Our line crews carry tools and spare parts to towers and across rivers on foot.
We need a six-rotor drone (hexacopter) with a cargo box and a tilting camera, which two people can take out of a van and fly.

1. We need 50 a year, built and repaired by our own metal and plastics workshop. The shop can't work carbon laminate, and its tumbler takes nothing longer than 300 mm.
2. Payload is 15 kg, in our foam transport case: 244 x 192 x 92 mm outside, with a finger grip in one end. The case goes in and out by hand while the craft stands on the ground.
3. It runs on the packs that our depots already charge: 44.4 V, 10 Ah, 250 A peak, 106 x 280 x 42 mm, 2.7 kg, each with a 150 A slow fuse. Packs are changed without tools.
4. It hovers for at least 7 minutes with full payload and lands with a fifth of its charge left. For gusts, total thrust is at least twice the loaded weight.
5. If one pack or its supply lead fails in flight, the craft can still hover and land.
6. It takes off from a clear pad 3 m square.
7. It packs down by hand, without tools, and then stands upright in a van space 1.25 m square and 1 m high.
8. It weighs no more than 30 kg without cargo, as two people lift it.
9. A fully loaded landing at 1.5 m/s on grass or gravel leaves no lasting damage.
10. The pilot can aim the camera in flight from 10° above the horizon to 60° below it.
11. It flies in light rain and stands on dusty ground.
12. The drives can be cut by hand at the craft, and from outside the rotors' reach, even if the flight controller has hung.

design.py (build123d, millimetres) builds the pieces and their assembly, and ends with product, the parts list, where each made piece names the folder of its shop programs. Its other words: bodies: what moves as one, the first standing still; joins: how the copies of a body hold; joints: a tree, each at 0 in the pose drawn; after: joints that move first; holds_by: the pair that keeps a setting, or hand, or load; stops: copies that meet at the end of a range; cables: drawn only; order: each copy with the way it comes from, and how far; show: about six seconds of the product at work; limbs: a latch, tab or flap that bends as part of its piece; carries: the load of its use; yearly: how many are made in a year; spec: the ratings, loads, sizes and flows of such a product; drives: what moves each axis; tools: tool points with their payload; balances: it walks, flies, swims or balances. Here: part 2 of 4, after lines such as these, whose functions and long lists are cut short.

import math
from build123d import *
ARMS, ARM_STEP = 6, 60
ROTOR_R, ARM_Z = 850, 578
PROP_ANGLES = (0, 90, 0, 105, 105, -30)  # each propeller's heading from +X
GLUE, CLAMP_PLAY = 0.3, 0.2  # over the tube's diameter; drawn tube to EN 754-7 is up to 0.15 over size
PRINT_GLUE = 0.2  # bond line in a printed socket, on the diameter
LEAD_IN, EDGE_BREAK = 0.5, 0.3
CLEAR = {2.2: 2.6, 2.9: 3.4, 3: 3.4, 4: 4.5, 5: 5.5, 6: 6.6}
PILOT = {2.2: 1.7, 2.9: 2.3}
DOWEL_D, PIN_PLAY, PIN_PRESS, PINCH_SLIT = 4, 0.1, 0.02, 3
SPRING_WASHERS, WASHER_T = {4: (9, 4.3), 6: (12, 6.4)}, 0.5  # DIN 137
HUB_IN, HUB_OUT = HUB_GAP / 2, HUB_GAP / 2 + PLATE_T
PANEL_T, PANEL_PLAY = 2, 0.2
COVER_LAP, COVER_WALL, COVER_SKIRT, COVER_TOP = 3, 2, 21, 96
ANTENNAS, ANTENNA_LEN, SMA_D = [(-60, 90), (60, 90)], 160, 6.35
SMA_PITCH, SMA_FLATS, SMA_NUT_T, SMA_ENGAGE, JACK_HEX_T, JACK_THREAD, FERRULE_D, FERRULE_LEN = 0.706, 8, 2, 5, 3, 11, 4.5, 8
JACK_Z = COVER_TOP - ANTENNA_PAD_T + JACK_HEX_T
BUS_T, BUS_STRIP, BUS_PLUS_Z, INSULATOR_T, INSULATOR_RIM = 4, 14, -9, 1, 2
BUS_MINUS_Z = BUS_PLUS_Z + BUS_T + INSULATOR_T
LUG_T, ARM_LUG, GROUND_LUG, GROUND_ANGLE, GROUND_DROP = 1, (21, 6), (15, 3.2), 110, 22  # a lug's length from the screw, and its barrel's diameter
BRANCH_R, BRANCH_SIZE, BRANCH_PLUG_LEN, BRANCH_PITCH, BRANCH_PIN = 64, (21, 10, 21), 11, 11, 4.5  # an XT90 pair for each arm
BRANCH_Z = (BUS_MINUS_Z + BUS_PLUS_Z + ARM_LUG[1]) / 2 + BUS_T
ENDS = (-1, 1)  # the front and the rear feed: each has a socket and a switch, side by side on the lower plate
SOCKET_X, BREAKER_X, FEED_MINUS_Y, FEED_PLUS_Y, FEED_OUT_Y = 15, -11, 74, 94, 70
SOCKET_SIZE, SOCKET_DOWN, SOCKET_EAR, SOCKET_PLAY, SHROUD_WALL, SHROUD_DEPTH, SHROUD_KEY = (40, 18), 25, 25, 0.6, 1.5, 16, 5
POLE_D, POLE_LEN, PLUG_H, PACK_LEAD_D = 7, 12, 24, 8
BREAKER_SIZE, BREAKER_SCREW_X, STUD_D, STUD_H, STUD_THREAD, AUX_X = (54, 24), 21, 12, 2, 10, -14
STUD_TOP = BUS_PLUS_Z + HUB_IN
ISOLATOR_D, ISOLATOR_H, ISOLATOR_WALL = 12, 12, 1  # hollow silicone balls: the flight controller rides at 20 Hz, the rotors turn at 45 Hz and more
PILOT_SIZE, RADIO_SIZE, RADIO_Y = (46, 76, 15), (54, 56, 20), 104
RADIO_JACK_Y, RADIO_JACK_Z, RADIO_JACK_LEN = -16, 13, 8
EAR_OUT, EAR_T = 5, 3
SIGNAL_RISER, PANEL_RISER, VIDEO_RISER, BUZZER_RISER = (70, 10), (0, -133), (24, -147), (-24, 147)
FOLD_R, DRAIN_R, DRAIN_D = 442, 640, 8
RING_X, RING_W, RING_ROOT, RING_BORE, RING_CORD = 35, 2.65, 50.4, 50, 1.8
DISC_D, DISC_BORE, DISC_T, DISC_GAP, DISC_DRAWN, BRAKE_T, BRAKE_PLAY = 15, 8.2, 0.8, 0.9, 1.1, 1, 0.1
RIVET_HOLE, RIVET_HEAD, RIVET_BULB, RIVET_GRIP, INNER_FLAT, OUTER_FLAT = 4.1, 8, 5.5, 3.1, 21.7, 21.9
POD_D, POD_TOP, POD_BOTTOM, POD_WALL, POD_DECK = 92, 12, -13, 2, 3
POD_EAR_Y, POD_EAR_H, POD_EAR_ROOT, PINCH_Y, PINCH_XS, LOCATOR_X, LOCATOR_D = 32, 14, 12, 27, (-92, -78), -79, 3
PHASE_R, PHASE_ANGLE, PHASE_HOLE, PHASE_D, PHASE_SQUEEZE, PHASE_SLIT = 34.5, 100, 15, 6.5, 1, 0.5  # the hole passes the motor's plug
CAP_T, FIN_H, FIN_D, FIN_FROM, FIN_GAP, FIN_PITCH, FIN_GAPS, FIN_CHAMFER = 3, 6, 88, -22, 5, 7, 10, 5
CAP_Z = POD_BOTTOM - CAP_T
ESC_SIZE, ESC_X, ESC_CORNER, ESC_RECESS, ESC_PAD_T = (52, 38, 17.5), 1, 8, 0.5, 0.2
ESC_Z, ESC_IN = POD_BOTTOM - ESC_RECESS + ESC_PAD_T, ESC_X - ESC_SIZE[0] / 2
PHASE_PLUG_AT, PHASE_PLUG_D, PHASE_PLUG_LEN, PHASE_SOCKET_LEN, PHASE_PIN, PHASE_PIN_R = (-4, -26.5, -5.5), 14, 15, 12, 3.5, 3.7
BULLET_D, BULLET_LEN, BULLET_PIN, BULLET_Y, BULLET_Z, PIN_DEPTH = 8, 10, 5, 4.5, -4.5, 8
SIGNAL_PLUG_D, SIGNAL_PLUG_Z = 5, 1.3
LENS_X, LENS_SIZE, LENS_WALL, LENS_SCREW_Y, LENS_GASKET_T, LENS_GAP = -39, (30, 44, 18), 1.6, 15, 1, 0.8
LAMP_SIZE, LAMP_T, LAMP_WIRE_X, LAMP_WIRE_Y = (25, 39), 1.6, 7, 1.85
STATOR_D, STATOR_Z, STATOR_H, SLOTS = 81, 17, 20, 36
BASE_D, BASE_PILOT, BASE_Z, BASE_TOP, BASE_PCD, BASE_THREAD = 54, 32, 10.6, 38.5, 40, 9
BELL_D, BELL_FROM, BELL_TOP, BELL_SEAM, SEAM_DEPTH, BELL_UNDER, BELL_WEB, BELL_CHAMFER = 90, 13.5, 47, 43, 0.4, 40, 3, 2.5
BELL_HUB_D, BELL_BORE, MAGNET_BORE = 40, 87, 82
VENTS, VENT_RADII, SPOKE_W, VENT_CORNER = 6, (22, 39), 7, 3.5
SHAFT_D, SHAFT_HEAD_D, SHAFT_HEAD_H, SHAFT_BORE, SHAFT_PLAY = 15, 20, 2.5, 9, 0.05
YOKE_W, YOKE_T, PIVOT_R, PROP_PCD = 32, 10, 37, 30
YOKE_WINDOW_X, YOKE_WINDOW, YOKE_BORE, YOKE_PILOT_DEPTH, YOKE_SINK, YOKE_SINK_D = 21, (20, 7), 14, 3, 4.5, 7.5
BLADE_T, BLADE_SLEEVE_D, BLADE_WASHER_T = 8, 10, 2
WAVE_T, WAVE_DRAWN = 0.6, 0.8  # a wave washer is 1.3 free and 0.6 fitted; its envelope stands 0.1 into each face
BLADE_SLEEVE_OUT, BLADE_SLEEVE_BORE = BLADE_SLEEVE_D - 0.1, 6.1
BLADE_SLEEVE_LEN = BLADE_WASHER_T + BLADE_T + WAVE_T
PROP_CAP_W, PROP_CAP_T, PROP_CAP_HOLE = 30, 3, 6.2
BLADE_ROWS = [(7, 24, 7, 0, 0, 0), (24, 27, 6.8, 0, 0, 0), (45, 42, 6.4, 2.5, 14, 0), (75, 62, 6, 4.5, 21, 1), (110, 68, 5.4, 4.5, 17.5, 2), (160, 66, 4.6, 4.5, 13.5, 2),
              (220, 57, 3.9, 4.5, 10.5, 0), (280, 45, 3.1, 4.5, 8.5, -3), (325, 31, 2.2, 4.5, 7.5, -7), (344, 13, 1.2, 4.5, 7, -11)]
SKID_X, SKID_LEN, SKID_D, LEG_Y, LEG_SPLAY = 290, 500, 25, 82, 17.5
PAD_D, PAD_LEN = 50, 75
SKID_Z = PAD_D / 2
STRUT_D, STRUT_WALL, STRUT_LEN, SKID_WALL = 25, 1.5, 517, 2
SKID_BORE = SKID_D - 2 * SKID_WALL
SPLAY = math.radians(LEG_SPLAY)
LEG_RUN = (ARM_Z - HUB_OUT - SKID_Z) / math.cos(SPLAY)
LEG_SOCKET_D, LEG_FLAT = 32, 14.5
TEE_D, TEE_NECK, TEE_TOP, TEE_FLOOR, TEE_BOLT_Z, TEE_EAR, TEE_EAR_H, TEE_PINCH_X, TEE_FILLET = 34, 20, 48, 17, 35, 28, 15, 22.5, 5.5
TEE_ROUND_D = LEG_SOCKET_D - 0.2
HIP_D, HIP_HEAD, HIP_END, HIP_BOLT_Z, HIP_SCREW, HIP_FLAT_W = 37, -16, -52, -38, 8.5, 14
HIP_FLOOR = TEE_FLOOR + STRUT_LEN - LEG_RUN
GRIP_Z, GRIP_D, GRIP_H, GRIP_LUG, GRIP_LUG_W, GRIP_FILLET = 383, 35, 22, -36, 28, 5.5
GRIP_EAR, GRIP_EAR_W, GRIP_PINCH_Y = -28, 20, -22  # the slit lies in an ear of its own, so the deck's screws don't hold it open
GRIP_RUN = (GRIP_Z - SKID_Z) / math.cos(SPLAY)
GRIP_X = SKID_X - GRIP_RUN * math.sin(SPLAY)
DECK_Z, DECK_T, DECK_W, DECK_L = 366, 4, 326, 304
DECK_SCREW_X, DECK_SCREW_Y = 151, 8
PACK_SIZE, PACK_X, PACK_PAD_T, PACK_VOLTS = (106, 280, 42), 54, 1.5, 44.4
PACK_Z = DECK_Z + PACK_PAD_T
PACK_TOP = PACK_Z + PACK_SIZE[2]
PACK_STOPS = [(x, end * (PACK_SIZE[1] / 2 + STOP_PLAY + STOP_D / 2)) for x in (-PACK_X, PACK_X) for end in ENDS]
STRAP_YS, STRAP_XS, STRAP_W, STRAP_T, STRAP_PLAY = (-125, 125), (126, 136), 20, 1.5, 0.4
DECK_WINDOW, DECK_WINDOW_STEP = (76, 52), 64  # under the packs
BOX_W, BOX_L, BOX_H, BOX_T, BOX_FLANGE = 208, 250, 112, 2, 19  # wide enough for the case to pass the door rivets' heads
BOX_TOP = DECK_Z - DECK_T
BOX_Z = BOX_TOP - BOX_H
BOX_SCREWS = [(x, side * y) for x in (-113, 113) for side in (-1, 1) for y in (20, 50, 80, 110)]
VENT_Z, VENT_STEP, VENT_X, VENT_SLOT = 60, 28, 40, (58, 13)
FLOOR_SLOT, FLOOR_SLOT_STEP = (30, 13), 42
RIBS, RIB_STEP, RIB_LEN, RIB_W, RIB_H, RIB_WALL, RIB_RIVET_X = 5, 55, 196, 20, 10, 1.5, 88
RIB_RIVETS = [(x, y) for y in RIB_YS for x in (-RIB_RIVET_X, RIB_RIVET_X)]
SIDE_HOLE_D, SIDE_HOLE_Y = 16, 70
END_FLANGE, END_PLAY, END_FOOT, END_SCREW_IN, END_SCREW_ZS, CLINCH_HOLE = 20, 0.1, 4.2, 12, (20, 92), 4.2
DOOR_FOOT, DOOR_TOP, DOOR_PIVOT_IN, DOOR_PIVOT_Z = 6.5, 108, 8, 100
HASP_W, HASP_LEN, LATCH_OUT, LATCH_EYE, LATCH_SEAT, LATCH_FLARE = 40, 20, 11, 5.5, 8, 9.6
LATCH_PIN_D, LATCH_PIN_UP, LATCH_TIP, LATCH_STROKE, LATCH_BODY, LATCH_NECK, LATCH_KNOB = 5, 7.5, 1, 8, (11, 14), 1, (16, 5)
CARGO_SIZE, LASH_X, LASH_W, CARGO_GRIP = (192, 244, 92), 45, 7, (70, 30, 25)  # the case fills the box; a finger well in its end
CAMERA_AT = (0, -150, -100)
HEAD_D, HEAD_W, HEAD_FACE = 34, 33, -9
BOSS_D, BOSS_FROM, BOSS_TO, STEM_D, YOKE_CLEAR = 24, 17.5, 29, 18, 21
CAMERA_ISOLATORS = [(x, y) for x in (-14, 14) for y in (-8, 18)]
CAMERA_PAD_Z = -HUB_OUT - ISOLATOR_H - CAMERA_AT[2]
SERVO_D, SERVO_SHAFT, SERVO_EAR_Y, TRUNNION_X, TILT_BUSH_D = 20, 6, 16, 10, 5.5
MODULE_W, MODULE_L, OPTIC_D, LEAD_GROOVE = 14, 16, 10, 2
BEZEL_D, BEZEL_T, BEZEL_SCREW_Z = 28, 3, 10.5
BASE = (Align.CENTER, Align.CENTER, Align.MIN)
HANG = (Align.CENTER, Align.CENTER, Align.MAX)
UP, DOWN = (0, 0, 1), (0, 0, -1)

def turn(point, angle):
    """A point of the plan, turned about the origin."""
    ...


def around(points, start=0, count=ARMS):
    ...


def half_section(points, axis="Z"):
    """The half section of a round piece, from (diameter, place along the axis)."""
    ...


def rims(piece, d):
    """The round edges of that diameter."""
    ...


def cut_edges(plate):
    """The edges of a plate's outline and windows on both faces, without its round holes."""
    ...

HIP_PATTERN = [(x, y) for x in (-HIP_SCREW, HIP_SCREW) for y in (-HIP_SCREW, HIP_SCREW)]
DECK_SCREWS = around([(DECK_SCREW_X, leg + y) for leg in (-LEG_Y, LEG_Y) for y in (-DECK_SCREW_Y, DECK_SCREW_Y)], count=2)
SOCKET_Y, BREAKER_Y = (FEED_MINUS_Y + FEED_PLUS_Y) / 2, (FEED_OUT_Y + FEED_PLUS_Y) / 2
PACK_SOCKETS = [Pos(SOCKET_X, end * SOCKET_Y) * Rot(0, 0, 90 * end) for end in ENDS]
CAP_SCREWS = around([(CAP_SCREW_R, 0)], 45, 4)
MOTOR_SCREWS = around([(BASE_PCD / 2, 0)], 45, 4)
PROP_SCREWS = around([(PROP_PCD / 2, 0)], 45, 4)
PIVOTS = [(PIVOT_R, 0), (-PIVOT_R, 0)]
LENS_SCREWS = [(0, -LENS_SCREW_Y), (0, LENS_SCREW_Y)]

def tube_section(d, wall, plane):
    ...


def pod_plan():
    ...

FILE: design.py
def make_phase_seal():
    """Slit, to go over the motor's lead behind its plug; the slit closes in the hole, and it sheds the rain that falls through the bell."""
    with BuildPart() as seal:
        with BuildSketch():
            Circle((PHASE_HOLE + PHASE_SQUEEZE) / 2)
            Circle(PHASE_D / 2, mode=Mode.SUBTRACT)
            Rectangle(PHASE_HOLE, PHASE_SLIT, align=(Align.MIN, Align.CENTER), mode=Mode.SUBTRACT)
        extrude(amount=POD_DECK)
    return seal.part


FIN_YS = [(k - (FIN_GAPS - 1) / 2) * FIN_PITCH for k in range(FIN_GAPS)]
CAP_SINK_D, LAMP_WAY_D = 7, 7
CAP_DRAIN = (37, -1.5 * FIN_PITCH)  # between two fins


def controller_seat():
    with BuildSketch() as outline, Locations((ESC_X, 0)):
        RectangleRounded(ESC_SIZE[0] + 0.4, ESC_SIZE[1] + 0.4, ESC_CORNER)
    return outline.sketch


def make_pod_cap():
    with BuildPart() as cap:
        with Locations((0, 0, CAP_Z - FIN_H)):
            Cylinder(FIN_D / 2, FIN_H, align=BASE)
        chamfer(cap.edges().sort_by(Axis.Z)[0], FIN_CHAMFER)
        split(bisect_by=Plane.YZ.offset(FIN_FROM), keep=Keep.TOP)
        with BuildSketch(Plane.XY.offset(CAP_Z)):
            with Locations(*[(0, y) for y in FIN_YS if abs(y) > FIN_PITCH]):
                Rectangle(POD_D, FIN_GAP)
            with Locations(*CAP_SCREWS):
                Circle(CAP_SINK_D / 2)
        extrude(amount=-FIN_H, mode=Mode.SUBTRACT)
        extrude(Pos(0, 0, CAP_Z) * pod_plan(), CAP_T)
        extrude(Pos(0, 0, POD_BOTTOM) * controller_seat(), -ESC_RECESS, mode=Mode.SUBTRACT)
        Hole(CLEAR[4] / 2)
        with Locations(*CAP_SCREWS, CAP_DRAIN):
            Hole(CLEAR[3] / 2)
        with Locations((LENS_X, 0)):
            with Locations(*LENS_SCREWS):
                Hole(3 / 2)
            with Locations((LAMP_WIRE_X, 0)):
                Hole(LAMP_WAY_D / 2)
    return cap.part


LENS_BOSS = 6


def make_lamp_lens():
    length, width, height = LENS_SIZE
    with BuildPart() as lens:
        Box(length, width, height, align=HANG)
        fillet(lens.edges().filter_by_position(Axis.Z, -height, -1), 6)
        with BuildPart(mode=Mode.SUBTRACT) as room:
            Box(length - 2 * LENS_WALL, width - 2 * LENS_WALL, height - LENS_WALL, align=HANG)
            fillet(room.edges().filter_by_position(Axis.Z, -height, -1), 6 - LENS_WALL)
            with BuildSketch(Plane.XY.offset(-LAMP_T)), Locations(*[(x, 2 * y) for x, y in LENS_SCREWS]):  # bosses that press the board up
                SlotCenterToCenter(2 * LENS_SCREW_Y, 9, rotation=90)
            extrude(amount=-height, mode=Mode.SUBTRACT)
        with Locations(*[Pos(x, y, -height) * Rot(180, 0, 0) for x, y in LENS_SCREWS]):
            CounterBoreHole(CLEAR[3] / 2, 6.5 / 2, height - LENS_BOSS)
    return lens.part


def make_lens_gasket():
    with BuildPart() as gasket:
        with BuildSketch():
            RectangleRounded(*LENS_SIZE[:2], 6)
            with Locations(*LENS_SCREWS):
                Circle(CLEAR[3] / 2, mode=Mode.SUBTRACT)
            with Locations((LAMP_WIRE_X, 0)):
                Circle(LAMP_WAY_D / 2, mode=Mode.SUBTRACT)
        extrude(amount=LENS_GASKET_T)
    return gasket.part


def make_lamp_board():
    with BuildPart() as board:
        with BuildSketch():
            RectangleRounded(*LAMP_SIZE, 4)
            with Locations(*LENS_SCREWS):
                Circle(3.2 / 2, mode=Mode.SUBTRACT)
        extrude(amount=LAMP_T)
    return board.part


def make_ring(d, bore, height):
    """A plain sleeve, washer or bush that stands on z = 0."""
    with BuildPart() as ring:
        Cylinder(d / 2, height, align=BASE)
        Hole(bore / 2)
    return ring.part


# ================================================================ propellers
def yoke_windows():
    with BuildSketch() as windows, GridLocations(2 * YOKE_WINDOW_X, 0, 2, 1):
        SlotOverall(*YOKE_WINDOW, rotation=90)
    return windows.sketch


def make_prop_yoke():
    with BuildPart() as yoke:
        with BuildSketch():
            SlotCenterToCenter(2 * PIVOT_R, YOKE_W)
            add(yoke_windows(), mode=Mode.SUBTRACT)
        extrude(amount=YOKE_T)
        with Locations(Rot(180, 0, 0)):
            CounterBoreHole(YOKE_BORE / 2, SHAFT_HEAD_D / 2, YOKE_PILOT_DEPTH)
        chamfer(rims(yoke, SHAFT_HEAD_D).sort_by(Axis.Z)[0], EDGE_BREAK)
        with Locations(*[(x, y, YOKE_T) for x, y in PROP_SCREWS]):
            CounterBoreHole(CLEAR[4] / 2, YOKE_SINK_D / 2, YOKE_SINK)
        with Locations(*PIVOTS):
            Hole(6 / 2)
    return yoke.part


def make_prop_cap():
    with BuildPart() as cap:
        with BuildSketch():
            SlotCenterToCenter(2 * PIVOT_R, PROP_CAP_W)
            SlotOverall(44, 14, mode=Mode.SUBTRACT)
            with Locations(*PIVOTS):
                Circle(PROP_CAP_HOLE / 2, mode=Mode.SUBTRACT)
        extrude(amount=PROP_CAP_T)
    return cap.part


def make_blade_sleeve():
    return make_ring(BLADE_SLEEVE_OUT, BLADE_SLEEVE_BORE, BLADE_SLEEVE_LEN)


def make_blade(hand):
    """hand: 1 turns anticlockwise seen from above, -1 clockwise."""
    with BuildPart() as blade:
        for x, chord, thick, camber, pitch, sweep in BLADE_ROWS:
            arch = 2 * chord * camber / 100
            back, belly = [(0.5, 0), (0.3, arch + thick), (-0.5, 0)], [(-0.5, 0), (0.3, arch - 0.9 * thick), (0.5, 0)]
            with BuildSketch(Plane.YZ.offset(x)):
                with BuildLine():
                    for side in (back, belly):
                        Bezier(*[(hand * y, z) for y, z in [turn((u * chord + sweep, v), pitch) for u, v in side]])
                make_face()
        loft()
        Cylinder(YOKE_W / 2 - 1, BLADE_T)
        Hole(BLADE_SLEEVE_D / 2)
    return blade.part


# ================================================================ landing gear
LEG_BORE, TEE_BORE, GRIP_BORE = STRUT_D + GLUE, SKID_D + CLAMP_PLAY, STRUT_D + CLAMP_PLAY
HIP_BLANK_TOP = HIP_D / 2 * math.tan(SPLAY) + 1
HIP_OUT = [(LEG_SOCKET_D - 1, HIP_END), (LEG_SOCKET_D, HIP_END + LEAD_IN), (LEG_SOCKET_D, HIP_HEAD - 2.5), (HIP_D, HIP_HEAD), (HIP_D, HIP_BLANK_TOP)]
HIP_IN = [(LEG_BORE, HIP_FLOOR), (LEG_BORE, HIP_END + LEAD_IN), (LEG_BORE + 1, HIP_END)]
LEVEL = Plane.XY.rotated((0, LEG_SPLAY, 0))  # the horizontal, as a leg sees it
HIP_THREAD, GRIP_THREAD = 9, 12
STRUT_HOLES, STRUT_LOCATOR = (TEE_BOLT_Z - TEE_FLOOR, LEG_RUN + HIP_BOLT_Z - TEE_FLOOR), GRIP_RUN - TEE_FLOOR


def make_leg_socket():
    with BuildPart() as socket:
        revolve(half_section(HIP_OUT + [(0, HIP_BLANK_TOP), (0, HIP_FLOOR)] + HIP_IN), Axis.Z)
        split(bisect_by=LEVEL, keep=Keep.BOTTOM)
        with Locations(LEVEL), Locations(*HIP_PATTERN):
            Cylinder(4 / 2, HIP_THREAD, align=HANG, mode=Mode.SUBTRACT)
            Cylinder(3.3 / 2, HIP_THREAD + 2, align=HANG, mode=Mode.SUBTRACT)
        with Locations((0, LEG_FLAT + 2, HIP_BOLT_Z), (0, -LEG_FLAT - 2, HIP_BOLT_Z)):
            Box(LEG_SOCKET_D, 4, HIP_FLAT_W, mode=Mode.SUBTRACT)
        with Locations(Plane.XZ), Locations((0, HIP_BOLT_Z)):
            Hole(CLEAR[4] / 2)
    return socket.part


def make_leg_strut():
    with BuildPart() as strut:
        extrude(tube_section(STRUT_D, STRUT_WALL, Plane.XY), STRUT_LEN)
        with Locations(Plane.XZ), Locations(*[(0, z) for z in STRUT_HOLES]):
            Hole(CLEAR[4] / 2)
        with Locations(Plane.XZ), Locations((0, STRUT_LOCATOR)):  # sets the deck clamp's height and heading
            Cylinder((LOCATOR_D + PIN_PLAY) / 2, STRUT_D, align=HANG, mode=Mode.SUBTRACT)
    return strut.part


def tee_profile():
    with BuildSketch() as profile:
        Circle(TEE_D / 2)
        Rectangle(LEG_SOCKET_D, TEE_TOP, align=(Align.CENTER, Align.MIN))
        Rectangle(TEE_EAR, TEE_EAR_H, align=(Align.MIN, Align.CENTER))
        fillet([v for v in profile.vertices() if abs(math.hypot(v.X, v.Y) - TEE_D / 2) < 0.01 and v.X * v.Y < -1], TEE_FILLET)
        with Locations((LEG_SOCKET_D / 2, TEE_EAR_H / 2)):
            Rectangle(TEE_FILLET, TEE_FILLET, align=(Align.MIN, Align.MIN))
        with Locations((LEG_SOCKET_D / 2 + TEE_FILLET, TEE_EAR_H / 2 + TEE_FILLET)):
            Circle(TEE_FILLET, mode=Mode.SUBTRACT)
    return profile.sketch


def make_skid_tee():
    with BuildPart() as tee:
        extrude(Plane.XZ * tee_profile(), LEG_FLAT, both=True)
        extrude(tube_section(2 * TEE_ROUND_D, TEE_ROUND_D / 2, Plane.XY.offset(TEE_NECK)), TEE_TOP, mode=Mode.SUBTRACT)
        with Locations((0, 0, TEE_TOP)):
            CounterSinkHole(LEG_BORE / 2, LEG_BORE / 2 + LEAD_IN, TEE_TOP - TEE_FLOOR, 90)
        with Locations(Plane.XZ):
            Hole(TEE_BORE / 2)
            with Locations((0, TEE_BOLT_Z)):
                Hole(CLEAR[4] / 2)
        chamfer(rims(tee, TEE_BORE), LEAD_IN)
        Box(2 * TEE_EAR, TEE_D, PINCH_SLIT, align=(Align.MIN, Align.CENTER, Align.CENTER), mode=Mode.SUBTRACT)
        with Locations((TEE_PINCH_X, 0, 0)):
            Cylinder(CLEAR[4] / 2, TEE_EAR_H, align=HANG, mode=Mode.SUBTRACT)
            Hole(4 / 2)
    return tee.part


def make_skid_tube():
    with BuildPart() as skid:
        extrude(tube_section(SKID_D, SKID_WALL, Plane.XZ), SKID_LEN / 2, both=True)
        chamfer(rims(skid, SKID_BORE), LEAD_IN)  # the open mouths; the outer edges lie under the pads
    return skid.part


def make_skid_pad():
    with BuildPart() as pad:
        extrude(tube_section(PAD_D, (PAD_D - SKID_D) / 2, Plane.XZ), PAD_LEN / 2, both=True)
    return pad.part


def grip_profile():
    with BuildSketch() as profile:
        Circle(GRIP_D / 2)
        Rectangle(-GRIP_LUG, GRIP_LUG_W, align=(Align.MAX, Align.CENTER))
        Rectangle(GRIP_EAR_W, -GRIP_EAR, align=(Align.CENTER, Align.MAX))
        with Locations((-GRIP_EAR_W / 2, -GRIP_LUG_W / 2)):
            Rectangle(GRIP_FILLET, GRIP_FILLET, align=(Align.MAX, Align.MAX))
        with Locations((-GRIP_EAR_W / 2 - GRIP_FILLET, -GRIP_LUG_W / 2 - GRIP_FILLET)):
            Circle(GRIP_FILLET, mode=Mode.SUBTRACT)
        fillet([v for v in profile.vertices() if math.isclose(v.X, GRIP_LUG) or math.isclose(math.hypot(v.X, v.Y), GRIP_D / 2) and abs(v.Y) > 1], GRIP_FILLET)
    return profile.sketch


GRIP_SEAT = DECK_Z - GRIP_Z
GRIP_SCREWS = [(DECK_SCREW_X - GRIP_X, y) for y in (-DECK_SCREW_Y, DECK_SCREW_Y)]


def make_deck_clamp():
    with BuildPart() as clamp:
        extrude(grip_profile(), GRIP_H / 2, both=True)
        split(bisect_by=LEVEL.offset(GRIP_SEAT), keep=Keep.TOP)
        Hole(GRIP_BORE / 2)
        chamfer(rims(clamp, GRIP_BORE), EDGE_BREAK)
        Box(PINCH_SLIT, 2 * GRIP_D, 2 * GRIP_H, align=(Align.CENTER, Align.MAX, Align.CENTER), mode=Mode.SUBTRACT)
        with Locations(Plane.YZ), Locations((GRIP_PINCH_Y, 0)):
            Cylinder(CLEAR[4] / 2, GRIP_D, align=BASE, mode=Mode.SUBTRACT)
            Hole(4 / 2)
        with Locations(Plane.XZ):
            Cylinder(LOCATOR_D / 2, GRIP_D, align=HANG, mode=Mode.SUBTRACT)
        with Locations(LEVEL.offset(GRIP_SEAT)), Locations(*GRIP_SCREWS):
            Cylinder(5 / 2, GRIP_THREAD, align=BASE, mode=Mode.SUBTRACT)
            Cylinder(4.2 / 2, GRIP_THREAD + 2, align=BASE, mode=Mode.SUBTRACT)
    return clamp.part


# ================================================================ deck and cargo box
def bent_section(corners, thickness, radius, plane):
    """The section of a bent strip, from the corners of its middle line."""
    with BuildSketch(plane) as section:
        with BuildLine():
            FilletPolyline(*corners, radius=radius + thickness / 2)
        trace(line_width=thickness)
    return section.sketch


def make_deck():
    with BuildPart() as deck:
        with BuildSketch():
            RectangleRounded(DECK_W, DECK_L, 10)
            for spots, d in ((DECK_SCREWS, CLEAR[5]), (BOX_SCREWS, CLEAR[4]), (PACK_STOPS, 4)):
                with Locations(*spots):
                    Circle(d / 2, mode=Mode.SUBTRACT)
            with Locations(*around([(x, y) for x in STRAP_XS for y in STRAP_YS], count=2)):
                RectangleRounded(DECK_T, STRAP_W + STRAP_PLAY, 0.6, mode=Mode.SUBTRACT)
            with GridLocations(2 * PACK_X, DECK_WINDOW_STEP, 2, 3):
                RectangleRounded(*DECK_WINDOW, 10, mode=Mode.SUBTRACT)
        extrude(amount=DECK_T)
        chamfer(cut_edges(deck), EDGE_BREAK)
    return deck.part


def make_battery_pad():
    with BuildPart() as pad:
        with BuildSketch():
            RectangleRounded(PACK_SIZE[0] - 6, 2 * STRAP_YS[1] - STRAP_W - 2, 6)
            with GridLocations(0, DECK_WINDOW_STEP, 1, 3):
                RectangleRounded(*DECK_WINDOW, 10, mode=Mode.SUBTRACT)
        extrude(amount=PACK_PAD_T)
    return pad.part


SIDE_HOLES = [(0, VENT_Z)] + [(y, VENT_Z + z) for y in (-SIDE_HOLE_Y, SIDE_HOLE_Y) for z in (-VENT_STEP, VENT_STEP)]
END_SCREWS = [(END_SCREW_IN - BOX_L / 2, z) for z in END_SCREW_ZS]
DOOR_PIVOT, LATCH_Y = (BOX_L / 2 - DOOR_PIVOT_IN, DOOR_PIVOT_Z), BOX_L / 2 + LATCH_OUT


def box_floor_slots():
    with BuildSketch() as slots:
        with GridLocations(FLOOR_SLOT_STEP, RIB_STEP, 4, RIBS - 1):
            SlotOverall(*FLOOR_SLOT)
    return slots.sketch


def box_tongue():
    with BuildSketch() as tongue, Locations((0, BOX_L / 2)):
        RectangleRounded(HASP_W, 2 * HASP_LEN, 5)
    return tongue.sketch


def box_end_slots():
    with BuildSketch() as slots:
        with Locations((0, VENT_Z)), GridLocations(2 * VENT_X, VENT_STEP, 2, 3):
            SlotOverall(*VENT_SLOT)
    return slots.sketch


def make_cargo_box():
    wall, brim, low, high = (BOX_W - BOX_T) / 2, BOX_W / 2 + BOX_FLANGE, BOX_T / 2, BOX_H - BOX_T / 2
    with BuildPart() as box:
        corners = [(-brim, high), (-wall, high), (-wall, low), (wall, low), (wall, high), (brim, high)]
        extrude(bent_section(corners, BOX_T, BOX_T, Plane.XZ), BOX_L / 2, both=True)
        extrude(box_tongue(), BOX_T)
        extrude(box_floor_slots(), BOX_T, mode=Mode.SUBTRACT)
        with Locations((0, LATCH_Y, BOX_T)):
            CounterSinkHole(LATCH_SEAT / 2, LATCH_FLARE / 2, counter_sink_angle=90)
        with Locations(*BOX_SCREWS):
            Hole(CLEAR[4] / 2)
        with Locations(*RIB_RIVETS):
            Hole(RIVET_HOLE / 2)
        with Locations(Plane.YZ):
            with Locations(*SIDE_HOLES):
                Hole(SIDE_HOLE_D / 2)
            with Locations(*END_SCREWS):
                Hole(CLEAR[3] / 2)
            with Locations(DOOR_PIVOT):
                Hole(RIVET_HOLE / 2)
    return box.part


def make_floor_rib():
    with BuildPart() as rib:
        with BuildSketch(Plane.YZ):
            Rectangle(RIB_W, RIB_H)
            Rectangle(RIB_W - 2 * RIB_WALL, RIB_H - 2 * RIB_WALL, mode=Mode.SUBTRACT)
        extrude(amount=RIB_LEN / 2, both=True)
        with GridLocations(2 * RIB_RIVET_X, 0, 2, 1):
            Cylinder(RIVET_HOLE / 2, RIB_H, align=HANG, mode=Mode.SUBTRACT)
    return rib.part


END_HALF, DOOR_HALF = BOX_W / 2 - BOX_T - END_PLAY, BOX_W / 2 - BOX_T - WASHER_T
END_TOP, DOOR_GRIP = BOX_H - 1, 2 * BOX_T + WASHER_T
DECK_EDGE = (DECK_L / 2 - DOOR_PIVOT[0], BOX_H - DOOR_PIVOT_Z)  # seen from the pivot; the open door stops on it
DOOR_OPEN = round(math.degrees(math.atan2(*DECK_EDGE[::-1]) + math.acos(DOOR_PIVOT_IN / math.hypot(*DECK_EDGE))), 1)


def slotted_end(half, foot, top):
    """Its outer face lies on y = 0, its flanges point toward +y."""
    side = half - BOX_T / 2
    with BuildPart() as end:
        corners = [(-side, END_FLANGE), (-side, BOX_T / 2), (side, BOX_T / 2), (side, END_FLANGE)]
        extrude(bent_section(corners, BOX_T, BOX_T, Plane.XY.offset(foot)), top - foot, dir=UP)
        extrude(Plane.XZ * box_end_slots(), -BOX_T, mode=Mode.SUBTRACT)
    return end.part


def make_box_end():
    with BuildPart() as end:
        add(slotted_end(END_HALF, END_FOOT, END_TOP))
        with Locations(Plane.YZ), Locations(*[(END_SCREW_IN, z) for z in END_SCREW_ZS]):
            Hole(CLINCH_HOLE / 2)  # M3 self-clinching nut
    return end.part


def make_box_door():
    with BuildPart() as door:
        add(slotted_end(DOOR_HALF, DOOR_FOOT, DOOR_TOP))
        corners = [(BOX_T / 2, DOOR_FOOT), (BOX_T / 2, 1.5 * BOX_T), (-HASP_LEN, 1.5 * BOX_T)]
        extrude(bent_section(corners, BOX_T, BOX_T, Plane.YZ), HASP_W / 2, both=True)
        with Locations((0, -LATCH_OUT)):
            Hole(LATCH_EYE / 2)
        with Locations(Plane.YZ), Locations((DOOR_PIVOT_IN, DOOR_PIVOT_Z)):
            Hole(RIVET_HOLE / 2)
    return door.part


# ================================================================ camera
def make_camera_yoke():
    pad_y = sum(y for _, y in CAMERA_ISOLATORS) / len(CAMERA_ISOLATORS)
    back = YOKE_CLEAR + 6
    with BuildPart() as yoke:
        with BuildSketch(Plane.XY.offset(CAMERA_PAD_Z)), Locations((0, pad_y)):
            RectangleRounded(38, 36, 5)
        extrude(amount=-EAR_T)
        with Locations((0, pad_y, YOKE_CLEAR)):
            Cylinder(STEM_D / 2, CAMERA_PAD_Z - YOKE_CLEAR - 1, align=BASE)
        with BuildSketch(Plane.YZ) as spine:
            Polygon((pad_y, YOKE_CLEAR + 12), (pad_y, 0), (back, 0), (back, YOKE_CLEAR - 2), (pad_y + 8, YOKE_CLEAR + 12), align=None)
            Circle(YOKE_CLEAR + 0.5, mode=Mode.SUBTRACT)
        extrude(amount=6, both=True)
        with BuildSketch() as fork:
            Rectangle(2 * BOSS_TO, back, align=(Align.CENTER, Align.MIN))
            fillet(fork.vertices().group_by(Axis.Y)[-1], 7)
            Rectangle(2 * BOSS_FROM, YOKE_CLEAR, align=(Align.CENTER, Align.MIN), mode=Mode.SUBTRACT)
        extrude(amount=6, both=True)
        with Locations(Plane.YZ.offset(BOSS_FROM), Plane.YZ.offset(-BOSS_TO)):
            Cylinder(BOSS_D / 2, BOSS_TO - BOSS_FROM, align=BASE)
        with Locations(Plane.YZ):
            Cylinder(SERVO_D / 2 + 0.15, BOSS_TO, align=BASE, mode=Mode.SUBTRACT)
            Cylinder((TILT_BUSH_D + PRINT_GLUE) / 2, BOSS_TO, align=HANG, mode=Mode.SUBTRACT)
            with Locations((SERVO_EAR_Y, 0, BOSS_TO)):
                Cylinder(PILOT[2.2] / 2, 9.5, align=HANG, mode=Mode.SUBTRACT)
        with BuildSketch(), Locations((BOSS_TO, 0)):  # open to the bore's mouth, so the servo slides in with its leads
            RectangleRounded(2 * (BOSS_TO - VIDEO_RISER[0] + 2.5), 16, 2.5)
        extrude(amount=BOSS_D, mode=Mode.SUBTRACT)
        with Locations(*[(x, y, CAMERA_PAD_Z) for x, y in CAMERA_ISOLATORS]):
            Hole(CLEAR[3] / 2, EAR_T)
    return yoke.part


def d_shaft(plane, play=0):
    with BuildSketch(plane) as section:
        Circle((SERVO_SHAFT + play) / 2)
        with Locations((0, (SERVO_SHAFT + play) / 2)):
            Rectangle(SERVO_SHAFT, 1.4, mode=Mode.SUBTRACT)
    return section.sketch


BEZEL_SCREWS = [(0, -BEZEL_SCREW_Z), (0, BEZEL_SCREW_Z)]


def make_camera_shell():
    face = Plane.XZ.offset(-HEAD_FACE)
    with BuildPart() as shell:
        Sphere(HEAD_D / 2, rotation=(0, 0, -90))
        with Locations((0, HEAD_FACE, 0)):
            Box(HEAD_W, HEAD_D, HEAD_D + 2, align=(Align.CENTER, Align.MIN, Align.CENTER), mode=Mode.INTERSECT)
        with Locations(face):
            Box(MODULE_W + 0.4, MODULE_W + 0.4, MODULE_L, align=HANG, mode=Mode.SUBTRACT)
            with Locations((MODULE_W / 2, 0)):  # a groove for the module's lead, down to the cross hole
                Box(2 * LEAD_GROOVE, LEAD_GROOVE + 1, LEAD_GROOVE - HEAD_FACE, align=HANG, mode=Mode.SUBTRACT)
            with Locations(*BEZEL_SCREWS):
                Cylinder(PILOT[2.2] / 2, 8, align=HANG, mode=Mode.SUBTRACT)
        extrude(d_shaft(Plane.YZ.offset(TRUNNION_X), PRINT_GLUE), HEAD_W / 2, mode=Mode.SUBTRACT)
        with Locations(Plane.YZ):
            Cylinder(3 / 2, HEAD_W / 2, align=BASE, mode=Mode.SUBTRACT)
        with Locations(Plane.YZ.offset(-TRUNNION_X)):
            Cylinder((DOWEL_D + PRINT_GLUE) / 2, HEAD_W / 2, align=HANG, mode=Mode.SUBTRACT)
    return shell.part


BEZEL_OUT = [(BEZEL_D, 0), (BEZEL_D, BEZEL_T - 0.8), (BEZEL_D - 1.6, BEZEL_T)]
BEZEL_IN = [(OPTIC_D + 3.5, BEZEL_T), (OPTIC_D + 0.5, BEZEL_T - 1.5), (OPTIC_D + 0.5, 0)]

def make_camera_bezel():
    with BuildPart() as bezel:
        revolve(half_section(BEZEL_OUT + BEZEL_IN), Axis.Z)
        with Locations(*BEZEL_SCREWS):
            Hole(CLEAR[2.2] / 2)
    return bezel.part


# ================================================================ bought parts
def make_screw(standard, d, length):
    head_d, head_h, key = {"ISO4762": {3: (5.5, 3, 2.5), 4: (7, 4, 3), 5: (8.5, 5, 4), 6: (10, 6, 5)}, "ISO7380": {3: (5.7, 1.65, 2), 4: (7.6, 2.2, 2.5), 5: (9.5, 2.75, 3), 6: (10.5, 3.3, 4)},
                           "TAPPING": {2.2: (4.2, 1.8, 1.2), 2.9: (5.5, 2.4, 1.6)}}[standard][d]
    head = {"ISO4762": [(head_d, 0), (head_d, 0.9 * head_h), (0.9 * head_d, head_h)],
            "ISO7380": [(head_d, 0), (head_d, 0.15 * head_h), (0.85 * head_d, 0.55 * head_h), (0.45 * head_d, head_h)],
            "TAPPING": [(head_d, 0), (head_d, 0.55 * head_h), (0.65 * head_d, head_h)]}[standard]
    tip = [(0.2 * d, -length), (d, 0.8 * d - length)] if standard == "TAPPING" else [(d, -length)]
    with BuildPart() as screw:
        revolve(half_section([(0, -length), *tip, (d, 0), *head, (0, head_h)]), Axis.Z)
        with BuildSketch(Plane.XY.offset(head_h)):
            RegularPolygon(key / 2, 6, major_radius=False)
        extrude(amount=-0.55 * head_h, mode=Mode.SUBTRACT)
    return screw.part


def make_nut(d, flats, height, collar=0):
    with BuildPart() as nut:
        with BuildSketch():
            RegularPolygon(flats / 2, 6, major_radius=False)
        extrude(amount=height)
        if collar:
            Cylinder(flats / 2 - 0.3, height + collar, align=BASE)
        Hole(d / 2)
    return nut.part


def make_wave_washer(d, bore):
    """Its envelope, about a gap that starts at z = 0."""
    with BuildPart() as washer, Locations((0, 0, WAVE_T / 2)):
        Cylinder(d / 2, WAVE_DRAWN)
        Hole(bore / 2)
    return washer.part


def make_disc_spring():
    """About a gap that starts at z = 0; it is 1.2 free, and is drawn 0.1 into each face"""
    low, high = (DISC_GAP - DISC_DRAWN) / 2, (DISC_GAP + DISC_DRAWN) / 2
    with BuildPart() as spring:
        revolve(half_section([(DISC_BORE, low), (DISC_D, high - DISC_T), (DISC_D, high), (DISC_BORE, low + DISC_T)]), Axis.Z)
    return spring.part


def make_blind_rivet(grip):
    """As set, with its head on z = 0."""
    tail = -grip - 3
    with BuildPart() as rivet:
        revolve(half_section([(0, tail), (RIVET_HOLE, tail), (RIVET_BULB, tail + 2), (RIVET_BULB, -grip), (RIVET_HOLE, -grip), (RIVET_HOLE, 0), (RIVET_HEAD, 0),
                              (RIVET_HEAD, 1), (RIVET_HOLE, 1.5), (0, 1.5)]), Axis.Z)
    return rivet.part


def make_solid_rivet(grip):
    dome = [(7, 0), (6, 1.2), (3.6, 2.1), (0, 2.4)]
    with BuildPart() as rivet:
        revolve(half_section([*[(d, -grip - z) for d, z in dome[::-1]], (4, -grip), (4, 0), *dome]), Axis.Z)
    return rivet.part


def make_latch_body():
    """Its neck is flared into a countersink of the sheet above z = 0; its spring lies inside."""
    (d, height), flare = LATCH_BODY, (LATCH_FLARE - LATCH_SEAT) / 2
    with BuildPart() as body:
        revolve(half_section([(0, -height), (d, -height), (d, 0), (LATCH_SEAT, 0), (LATCH_SEAT, BOX_T - flare), (LATCH_FLARE - 0.2, BOX_T - 0.1), (0, BOX_T - 0.1)]), Axis.Z)
        Hole(LATCH_PIN_D / 2 + 0.03)
        with Locations((0, 0, -2)):
            Cylinder(LATCH_SEAT / 2, LATCH_STROKE + 1, align=HANG, mode=Mode.SUBTRACT)
    return body.part


def make_latch_pin():
    knob_d, knob_h = LATCH_KNOB
    with BuildPart() as pin:
        with Locations((0, 0, BOX_T + LATCH_PIN_UP)):
            Cylinder(LATCH_PIN_D / 2, BOX_T + LATCH_PIN_UP + LATCH_BODY[1] + LATCH_NECK, align=HANG)
        chamfer(pin.edges().sort_by(Axis.Z)[-1], LATCH_TIP)
        with Locations((0, 0, -2)):
            Cylinder(LATCH_SEAT / 2 - 0.1, 1, align=HANG)
        with Locations((0, 0, -LATCH_BODY[1] - LATCH_NECK)):
            Cylinder(knob_d / 2, knob_h, align=HANG)
        fillet(rims(pin, knob_d), 1.5)
    return pin.part


def make_clinch_nut():
    with BuildPart() as nut:
        revolve(half_section([(3, -0.9), (CLINCH_HOLE, -0.9), (CLINCH_HOLE, 0), (6.3, 0), (6.3, 1.5), (3, 1.5)]), Axis.Z)
    return nut.part


def make_dowel(d, length):
    with BuildPart() as dowel:
        Cylinder(d / 2, length, align=BASE)
        chamfer(dowel.edges().filter_by(GeomType.CIRCLE), d / 10)
    return dowel.part


def make_o_ring():
    with BuildPart() as ring:
        Torus((RING_BORE + RING_CORD) / 2, RING_CORD / 2)
    return ring.part


def make_grommet(hole, bore, length):
    """Its flange lies under z = 0; the sleeve is a little larger than its hole."""
    with BuildPart() as grommet:
        revolve(half_section([(bore, -1.5), (hole + 4, -1.5), (hole + 4, 0), (hole + 0.2, 0), (hole + 0.2, length), (bore, length)]), Axis.Z)
    return grommet.part


def make_isolator():
    """A hollow ball between two ends. Its stud points down from z = 0; the other end is tapped."""
    with BuildPart() as isolator:
        with Locations((0, 0, ISOLATOR_H / 2)):
            Sphere(ISOLATOR_D / 2 - 0.2)
        Cylinder(ISOLATOR_D / 3, ISOLATOR_H, align=BASE)
        Cylinder(3 / 2, 4, align=HANG)
        with BuildPart(mode=Mode.SUBTRACT), Locations((0, 0, ISOLATOR_H / 2)):
            Sphere(ISOLATOR_D / 2 - 0.2 - ISOLATOR_WALL)
            Box(ISOLATOR_D, ISOLATOR_D, ISOLATOR_H - 7, mode=Mode.INTERSECT)
            Cylinder(3 / 2, ISOLATOR_H / 2, align=BASE)
    return isolator.part


def make_lug(length, barrel):
    with BuildPart() as lug:
        with BuildSketch():
            Circle(4.5)
            Rectangle(length - 5, barrel, align=(Align.MIN, Align.CENTER))
            Circle(4.3 / 2, mode=Mode.SUBTRACT)
        extrude(amount=LUG_T)
        with Locations(Plane.YZ.offset(length)), Locations((0, barrel / 2 + 0.2)):
            Cylinder(barrel / 2, length * 0.55, align=HANG)
    return lug.part


def make_stator():
    """The motor's fixed part: foot, bearings, core and windings."""
    back_iron, coil_to, overhang, pilot = 28, 38.5, 3, BASE_PILOT - SHAFT_PLAY
    with BuildPart() as stator:
        revolve(half_section([(SHAFT_HEAD_D + 1, BASE_Z), (pilot - 2 * EDGE_BREAK, BASE_Z), (pilot, BASE_Z + EDGE_BREAK), (pilot, POD_TOP), (BASE_D, POD_TOP), (BASE_D, BASE_TOP),
                              (SHAFT_D + SHAFT_PLAY, BASE_TOP), (SHAFT_D + SHAFT_PLAY, BELL_FROM), (SHAFT_HEAD_D + 1, BELL_FROM)]), Axis.Z)
        with BuildSketch(Plane.XY.offset(STATOR_Z)):
            Circle(STATOR_D / 2)
            with PolarLocations(STATOR_D / 2, SLOTS, 180 / SLOTS):
                Rectangle(2 * (STATOR_D / 2 - back_iron), 0.8, mode=Mode.SUBTRACT)
            Circle(BASE_D / 2, mode=Mode.SUBTRACT)
        extrude(amount=STATOR_H)
        with Locations((0, 0, STATOR_Z + STATOR_H / 2)), PolarLocations((back_iron + coil_to + 1) / 2, SLOTS):
            Box(coil_to - back_iron - 1, 4, STATOR_H + 2 * overhang)
        with Locations(*[(x, y, POD_TOP) for x, y in MOTOR_SCREWS]):
            Cylinder(4 / 2, BASE_THREAD, align=BASE, mode=Mode.SUBTRACT)
    return stator.part


def bell_vents():
    with BuildSketch() as vents:
        Circle(VENT_RADII[1])
        Circle(VENT_RADII[0], mode=Mode.SUBTRACT)
        with PolarLocations(sum(VENT_RADII) / 2, VENTS):
            Rectangle(VENT_RADII[0], SPOKE_W, mode=Mode.SUBTRACT)
        fillet(vents.vertices(), VENT_CORNER)
    return vents.sketch


def make_motor_bell():
    """The motor's turning part: shaft, spoked top, flux ring and magnets."""
    head, low, high, web = SHAFT_HEAD_D - SHAFT_PLAY, BELL_FROM - SHAFT_PLAY, BASE_TOP + SHAFT_PLAY, BELL_TOP - BELL_WEB
    shaft = [(SHAFT_BORE, BASE_Z + 1), (head, BASE_Z + 1), (head, low), (SHAFT_D, low), (SHAFT_D, high), (head, high), (head, BELL_UNDER)]
    inside = [(BELL_HUB_D, BELL_UNDER), (BELL_HUB_D, web), (MAGNET_BORE, web), (MAGNET_BORE, STATOR_Z), (BELL_BORE, STATOR_Z), (BELL_BORE, BELL_FROM)]
    outside = [(BELL_D, BELL_FROM), (BELL_D, BELL_SEAM - SEAM_DEPTH), (BELL_D - 2 * SEAM_DEPTH, BELL_SEAM), (BELL_D, BELL_SEAM + SEAM_DEPTH), (BELL_D, BELL_TOP - BELL_CHAMFER),
               (BELL_D - 2 * BELL_CHAMFER, BELL_TOP)]
    pilot = [(head, BELL_TOP), (head, BELL_TOP + SHAFT_HEAD_H - LEAD_IN), (head - 2 * LEAD_IN, BELL_TOP + SHAFT_HEAD_H), (SHAFT_BORE, BELL_TOP + SHAFT_HEAD_H)]
    with BuildPart() as bell:
        revolve(half_section(shaft + inside + outside + pilot), Axis.Z)
        extrude(bell_vents(), BELL_TOP, mode=Mode.SUBTRACT)
        with Locations(*PROP_SCREWS):
            Hole(4 / 2)
    return bell.part


PHASE_PINS = around([(PHASE_PIN_R, 0)], count=3)


def phase_key(play=0):
    """The plug's nose, with a flat that lets it in one way only."""
    with BuildSketch() as nose:
        Circle(PHASE_PLUG_D / 2 - 0.8 + play)
        with Locations((-PHASE_PLUG_D / 2 + 2.5 - play, 0)):
            Rectangle(PHASE_PLUG_D, PHASE_PLUG_D, align=(Align.MAX, Align.CENTER), mode=Mode.SUBTRACT)
    return nose.sketch


PHASE_FACE = Plane(PHASE_PLUG_AT, x_dir=(0, -1, 0), z_dir=(1, 0, 0))
ESC_FACE = Plane((ESC_IN, 0, 0), x_dir=(0, -1, 0), z_dir=(-1, 0, 0))
ESC_PORTS = {"plus": (-BULLET_Y, BULLET_Z), "minus": (BULLET_Y, BULLET_Z), "signal": (0, SIGNAL_PLUG_Z)}


def make_speed_controller():
    with BuildPart() as esc:
        with BuildSketch(Plane.XY.offset(ESC_Z)), Locations((ESC_X, 0)):
            RectangleRounded(*ESC_SIZE[:2], ESC_CORNER)
        extrude(amount=ESC_SIZE[2])
        with Locations((0, 0, ESC_Z)):
            Cylinder(4 / 2, 8, align=BASE, mode=Mode.SUBTRACT)
        with BuildSketch(PHASE_FACE):
            Circle(PHASE_PLUG_D / 2)
            Rectangle(PHASE_PLUG_D / 2 + 1, PHASE_PLUG_D, align=(Align.MAX, Align.CENTER))
        extrude(amount=-PHASE_SOCKET_LEN)
        extrude(PHASE_FACE * phase_key(0.1), -2, mode=Mode.SUBTRACT)
        with Locations(PHASE_FACE), Locations(*PHASE_PINS):
            Cylinder(PHASE_PIN / 2, PIN_DEPTH + 1, align=HANG, mode=Mode.SUBTRACT)
        with Locations(ESC_FACE):  # plus is a pin and minus a socket, so the leads can't be swapped
            with Locations(ESC_PORTS["plus"]):
                Cylinder(BULLET_PIN / 2, PIN_DEPTH - 1, align=BASE)
            with Locations(ESC_PORTS["minus"]):
                Cylinder(BULLET_PIN / 2, PIN_DEPTH + 1, align=HANG, mode=Mode.SUBTRACT)
            with Locations(ESC_PORTS["signal"]):
                Box(3, 2, PIN_DEPTH + 1, align=HANG, mode=Mode.SUBTRACT)
    return esc.part


def make_phase_plug():
    with BuildPart() as plug:
        Cylinder(PHASE_PLUG_D / 2, PHASE_PLUG_LEN, align=BASE)
        extrude(phase_key(), -2)
        with Locations(*PHASE_PINS):
            Cylinder(PHASE_PIN / 2, PIN_DEPTH, align=HANG)
    return plug.part


def make_bullet(male):
    with BuildPart() as bullet:
        Cylinder(BULLET_D / 2, BULLET_LEN, align=BASE)
        Cylinder(BULLET_PIN / 2, PIN_DEPTH, align=HANG if male else BASE, mode=Mode.ADD if male else Mode.SUBTRACT)
    return bullet.part


def make_signal_plug():
    with BuildPart() as plug:
        Cylinder(SIGNAL_PLUG_D / 2, BULLET_LEN, align=BASE)
        Box(3, 2, PIN_DEPTH, align=HANG)
    return plug.part


def make_thermal_pad():
    with BuildPart() as pad:
        with BuildSketch():
            with Locations((ESC_X, 0)):
                RectangleRounded(ESC_SIZE[0] - 2, ESC_SIZE[1] - 2, ESC_CORNER)
            Circle(3, mode=Mode.SUBTRACT)
        extrude(amount=ESC_PAD_T)
    return pad.part


def make_module(size, ports):
    """A cased unit with two screw ears and plugs on its lid."""
    width, length, height = size
    with BuildPart() as unit:
        with BuildSketch():
            RectangleRounded(width, length, 4)
        extrude(amount=height)
        chamfer(unit.edges().group_by(Axis.Z)[-1], 1)
        with BuildSketch():
            SlotCenterToCenter(length + 2 * EAR_OUT, 9, rotation=90)
        extrude(amount=EAR_T)
        with GridLocations(0, length + 2 * EAR_OUT, 1, 2):
            Hole(CLEAR[3] / 2)
        with Locations(*[(x, y, height) for x, y in ports]):
            Box(7, 5, PORT_H, align=BASE)
    return unit.part


PORT_H, SIGNAL_PORT_R = 3, 16
PILOT_PORTS = {"front": (18, -14), "rear": (18, 14), "receiver": (0, -34), "radio": (2, 31), "buzzer": (-8, 31)}
RADIO_PORTS = {"power": (16, -18), "video": (16, 18), "data": (2, -18), "stop": (16, 0)}
RADIO_JACKS = [Plane((side * RADIO_SIZE[0] / 2, RADIO_JACK_Y, RADIO_JACK_Z), z_dir=(side, 0, 0)).location for side in (-1, 1)]


def make_radio():
    with BuildPart() as radio:
        add(make_module(RADIO_SIZE, RADIO_PORTS.values()))
        with Locations(*RADIO_JACKS):
            Cylinder(SMA_D / 2, RADIO_JACK_LEN, align=BASE)
    return radio.part


def make_puck(d, height):
    with BuildPart() as puck:
        Cylinder(d / 2, height, align=BASE)
        fillet(puck.edges().sort_by(Axis.Z)[-1], height / 4)
    return puck.part


JACK_UP = JACK_Z + JACK_THREAD - COVER_TOP


def make_antenna():
    """Stands over the roof at z = 0; its foot hides the jack's nut."""
    mouth = JACK_UP - SMA_ENGAGE
    foot = [(0, JACK_UP), (SMA_D, JACK_UP), (SMA_D, mouth), (10, mouth), (10, LEAD_IN), (13, LEAD_IN)]
    with BuildPart() as antenna:
        revolve(half_section([*foot, (13, 38), (9.5, 52), (8, ANTENNA_LEN - 2), (5, ANTENNA_LEN), (0, ANTENNA_LEN)]), Axis.Z)
    return antenna.part


def make_antenna_jack():
    """Its shoulder lies on z = 0."""
    with BuildPart() as jack:
        with BuildSketch():
            RegularPolygon(SMA_FLATS / 2, 6, major_radius=False)
        extrude(amount=-JACK_HEX_T)
        Cylinder(SMA_D / 2, JACK_THREAD, align=BASE)
        Cylinder(FERRULE_D / 2, JACK_HEX_T + FERRULE_LEN, align=HANG)
    return jack.part


def make_antenna_plug():
    """The end of the radio's jack lies on z = 0."""
    with BuildPart() as plug:
        with BuildSketch(Plane.XY.offset(JACK_HEX_T)):
            RegularPolygon(SMA_FLATS / 2, 6, major_radius=False)
        extrude(amount=-JACK_HEX_T - SMA_ENGAGE)
        Cylinder(FERRULE_D / 2, JACK_HEX_T + FERRULE_LEN, align=BASE)
        Cylinder(SMA_D / 2, SMA_ENGAGE, align=HANG, mode=Mode.SUBTRACT)
    return plug.part


def make_toggle_switch():
    """Its lever is pulled out before it can be thrown."""
    with BuildPart() as switch:
        revolve(half_section([(0, -PANEL_T), (6, -PANEL_T), (6, 5), (3, 5), (3, 7), (5, 8), (5, 16), (3.5, 17), (0, 17)]), Axis.Z)
        with Locations((0, 0, -PANEL_T)):
            Box(13, 12, 11, align=HANG)
            Box(10, 0.8, 16, align=HANG)
    return switch.part


KEY_FLANGE, KEY_THREAD, KEY_BACK, KEY_LEN = 2, 6, 13, 18  # M8 x 1 screw coupling to IEC 61076-2-104


def make_key_socket():
    nose = KEY_FLANGE + KEY_THREAD
    with BuildPart() as socket:
        revolve(half_section([(0, -KEY_BACK), (6.5, -KEY_BACK), (6.5, -8), (8, -8), (8, 0), (11, 0), (11, KEY_FLANGE), (8, KEY_FLANGE), (8, nose), (5.5, nose), (5.5, 0), (0, 0)]), Axis.Z)
    return socket.part


def make_stop_key():
    nose = KEY_FLANGE + KEY_THREAD
    with BuildPart() as key:
        revolve(half_section([(0, 1), (5.4, 1), (5.4, nose), (8, nose), (8, KEY_FLANGE + 1), (11, KEY_FLANGE + 1), (11, KEY_LEN - 3), (7, KEY_LEN), (0, KEY_LEN)]), Axis.Z)
    return key.part


POLES_AT = [(y - SOCKET_Y, 0) for y in (FEED_MINUS_Y, FEED_PLUS_Y)]
BREAKER_STUDS = [(y - BREAKER_Y, 0) for y in (FEED_OUT_Y, FEED_PLUS_Y)]


def shroud_room(play=0):
    """Two corners are cut off at the plus end, so the plug goes in one way only."""
    with BuildSketch() as room:
        Rectangle(*[size - 2 * (SHROUD_WALL + play) for size in SOCKET_SIZE])
        chamfer(room.vertices().group_by(Axis.X)[-1], SHROUD_KEY)
    return room.sketch


def terminal_block(size, studs):
    """A housing on z = 0 with tapped M6 terminals on top."""
    with BuildPart() as block:
        with BuildSketch():
            RectangleRounded(*size, 2)
        extrude(amount=STUD_TOP - STUD_H)
        with Locations(*[(x, y, STUD_TOP) for x, y in studs]):
            Cylinder(STUD_D / 2, STUD_H, align=HANG)
            Cylinder(6 / 2, STUD_THREAD, align=HANG, mode=Mode.SUBTRACT)
    return block.part


def make_pack_socket():
    """The airframe's half: its pins stand deep in the shroud, and are dead when the plug is out."""
    with BuildPart() as socket:
        add(terminal_block(SOCKET_SIZE, POLES_AT))
        with BuildSketch():
            RectangleRounded(2 * SOCKET_EAR + 8, SOCKET_SIZE[1], 4)
        extrude(amount=EAR_T)
        with BuildSketch():
            RectangleRounded(*SOCKET_SIZE, 2)
        extrude(amount=-SOCKET_DOWN)
        with GridLocations(2 * SOCKET_EAR, 0, 2, 1):
            Hole(CLEAR[3] / 2)
        extrude(Pos(0, 0, -SOCKET_DOWN) * shroud_room(), SHROUD_DEPTH, mode=Mode.SUBTRACT)
        with Locations((0, 0, SHROUD_DEPTH - SOCKET_DOWN)), Locations(*POLES_AT):
            Cylinder(POLE_D / 2, POLE_LEN, align=HANG)
    return socket.part


def make_pack_plug():
    """The pack's half: its live contacts are sleeves, each sunk in its own hole of the insulating nose."""
    with BuildPart() as plug:
        with BuildSketch():
            RectangleRounded(*SOCKET_SIZE, 4)
        extrude(amount=-PLUG_H)
        extrude(shroud_room(0.15), SHROUD_DEPTH - LEAD_IN)
        chamfer(plug.edges().group_by(Axis.Z)[-1], LEAD_IN)
        with Locations((0, 0, SHROUD_DEPTH)), Locations(*POLES_AT):
            Cylinder(POLE_D / 2, POLE_LEN + 1, align=HANG, mode=Mode.SUBTRACT)
    return plug.part


def make_pack_switch():
    """Its insulated base is screwed to the lower plate, which takes its heat."""
    with BuildPart() as switch:
        add(terminal_block(BREAKER_SIZE, BREAKER_STUDS))
        with GridLocations(2 * BREAKER_SCREW_X, 0, 2, 1):
            Cylinder(3 / 2, 7, align=BASE, mode=Mode.SUBTRACT)
    return switch.part


BRANCH_POLES = [(0, -BRANCH_PITCH / 2), (0, BRANCH_PITCH / 2)]


def make_arm_socket():
    """Its mating face lies on x = 0, its leads leave toward -x."""
    length, width, height = BRANCH_SIZE
    with BuildPart() as socket:
        with BuildSketch(Plane.YZ):
            RectangleRounded(width, height, 2)
        extrude(amount=-length)
        with Locations(Plane.YZ), Locations(*BRANCH_POLES):
            Hole(BRANCH_PIN / 2, 10)
    return socket.part


def make_arm_plug():
    with BuildPart() as plug:
        with BuildSketch(Plane.YZ):
            RectangleRounded(*BRANCH_SIZE[1:], 2)
        extrude(amount=BRANCH_PLUG_LEN)
        with Locations(Plane.YZ), Locations(*BRANCH_POLES):
            Cylinder(BRANCH_PIN / 2, 9, align=HANG)
    return plug.part


OUTLET = (24, 14, 10)


def make_battery_pack():
    with BuildPart() as pack:
        Box(*PACK_SIZE, align=BASE)
        fillet(pack.edges(), 3)
        with Locations((0, 0, PACK_SIZE[2])):
            Box(*OUTLET, align=BASE)
    return pack.part


def make_battery_strap():
    """A loop round both packs, woven through two slots of the deck on each side."""
    inner, outer = STRAP_XS
    over, under, top = DECK_Z + STRAP_T / 2, BOX_TOP - STRAP_T / 2, PACK_TOP + STRAP_T / 2
    half = [(0, over), (inner, over), (inner, under), (outer, under), (outer, DECK_Z + 3), (PACK_X + PACK_SIZE[0] / 2, top), (0, top)]
    with BuildPart() as strap:
        extrude(bent_section(half, STRAP_T, 0.5, Plane.XZ), STRAP_W / 2, both=True)
        mirror(about=Plane.YZ)
    return strap.part


def make_cargo_strap():
    """Goes round the case alone, and comes out with it."""
    _, length, height = CARGO_SIZE
    with BuildPart() as strap:
        with BuildSketch(Plane.YZ), Locations((0, height / 2)):
            RectangleRounded(length, height, 3)
            RectangleRounded(length - 2 * STRAP_T, height - 2 * STRAP_T, 3 - STRAP_T, mode=Mode.SUBTRACT)
        extrude(amount=LASH_W / 2, both=True)
    return strap.part


def make_cargo_case():
    _, length, height = CARGO_SIZE
    width, high, deep = CARGO_GRIP
    with BuildPart() as case:
        Box(*CARGO_SIZE, align=BASE)
        fillet(case.edges(), 3)
        with GridLocations(2 * LASH_X, 0, 2, 1):
            add(make_cargo_strap(), mode=Mode.SUBTRACT)
        with Locations((0, length / 2, height / 2)):  # the fingers hook up behind a lip
            Box(width, deep, high, align=(Align.CENTER, Align.MAX, Align.CENTER), mode=Mode.SUBTRACT)
        with Locations((0, length / 2 - 6, height / 2)):
            Box(width, deep - 6, high, align=(Align.CENTER, Align.MAX, Align.MIN), mode=Mode.SUBTRACT)
    return case.part


def make_servo_case():
    with BuildPart() as case:
        with Locations(Plane.YZ.offset(BOSS_FROM)):
            Cylinder(SERVO_D / 2, BOSS_TO - BOSS_FROM, align=BASE)
            Cylinder(SERVO_SHAFT / 2 + 0.03, 6, align=BASE, mode=Mode.SUBTRACT)
        with BuildSketch(Plane.YZ.offset(BOSS_TO)):
            Circle(BOSS_D / 2)
            with Locations((SERVO_EAR_Y / 2, 0)):
                SlotCenterToCenter(SERVO_EAR_Y, 7)
            with Locations((SERVO_EAR_Y, 0)):
                Circle(CLEAR[2.2] / 2, mode=Mode.SUBTRACT)
        extrude(amount=1.5)
    return case.part


def make_servo_output():
    with BuildPart() as output:
        extrude(d_shaft(Plane.YZ.offset(TRUNNION_X)), HEAD_W / 2 - TRUNNION_X)
        with Locations(Plane.YZ.offset(HEAD_W / 2)):
            Cylinder(SERVO_SHAFT / 2, BOSS_FROM + 6 - HEAD_W / 2, align=BASE)
            Hole(3 / 2)
    return output.part


def make_camera_module():
    with BuildPart() as module:
        Box(MODULE_W, MODULE_W, MODULE_L, align=HANG)
        Cylinder(OPTIC_D / 2, BEZEL_T, align=BASE)
    return module.part


# ================================================================ places
def seat(x, y, z, way=UP):
    """A screw's or nut's place, its head toward way."""
    return Plane((x, y, z), z_dir=way).location


def on(frames, *places):
    return [frame * place for frame in frames for place in places]


def plan(points, z, way=UP):
    return [seat(x, y, z, way) for x, y in points]


HUB = Pos(0, 0, ARM_Z)
ARM_PLACES = [HUB * Rot(0, 0, ARM_STEP * k) for k in range(ARMS)]
FACES = [HUB * Rot(0, 0, 270 + ARM_STEP * k) for k in range(ARMS)]
SIDE_FACES = FACES[1:3] + FACES[4:]
FOLDS = on(ARM_PLACES, Pos(FOLD_R, 0))
PODS = on(ARM_PLACES, Pos(ROTOR_R, 0))
ROTORS = [pod * Rot(0, 0, PROP_ANGLES[k] - ARM_STEP * k) for k, pod in enumerate(PODS)]
BLADE_ROOTS = [Rot(0, 0, angle) * Pos(PIVOT_R, 0) for angle in (0, 180)]
LENS_Z = CAP_Z - LENS_GAP
SIDES = [Rot(0, 0, 0), Rot(0, 0, 180)]
LEGS = on(SIDES, *[Pos(SKID_X, y, SKID_Z) * Rot(0, -LEG_SPLAY, 0) for y in (-LEG_Y, LEG_Y)])
BOX_END, BOX_DOOR = on(SIDES, Pos(0, -BOX_L / 2, BOX_Z))
LATCH = Pos(0, LATCH_Y, BOX_Z)
CAMERA = HUB * Pos(CAMERA_AT)
CAMERA_FACE = CAMERA * Plane.XZ.offset(-HEAD_FACE).location
SOCKETS = on([HUB * Pos(0, 0, -HUB_IN)], *PACK_SOCKETS)
BREAKERS = [HUB * Pos(BREAKER_X, end * BREAKER_Y, -HUB_IN) * Rot(0, 0, 90 * end) for end in ENDS]
BRANCHES = on(ARM_PLACES, Pos(BRANCH_R + BRANCH_SIZE[0], 0, BRANCH_Z))
PACKS = [side * Pos(PACK_X, 0, PACK_Z) for side in SIDES]
RADIO = HUB * Pos(0, RADIO_Y, HUB_OUT)
ANTENNA_PLUGS = on(on([RADIO], *RADIO_JACKS), Pos(0, 0, RADIO_JACK_LEN))
MINUS_TOP, PLUS_TOP = BUS_MINUS_Z + BUS_T, BUS_PLUS_Z + BUS_T
LEG_BOLT_ZS = (TEE_BOLT_Z, LEG_RUN + HIP_BOLT_Z)
PLUS_Y, MINUS_Y, PLUS_X, MINUS_X = (0, 1, 0), (0, -1, 0), (1, 0, 0), (-1, 0, 0)
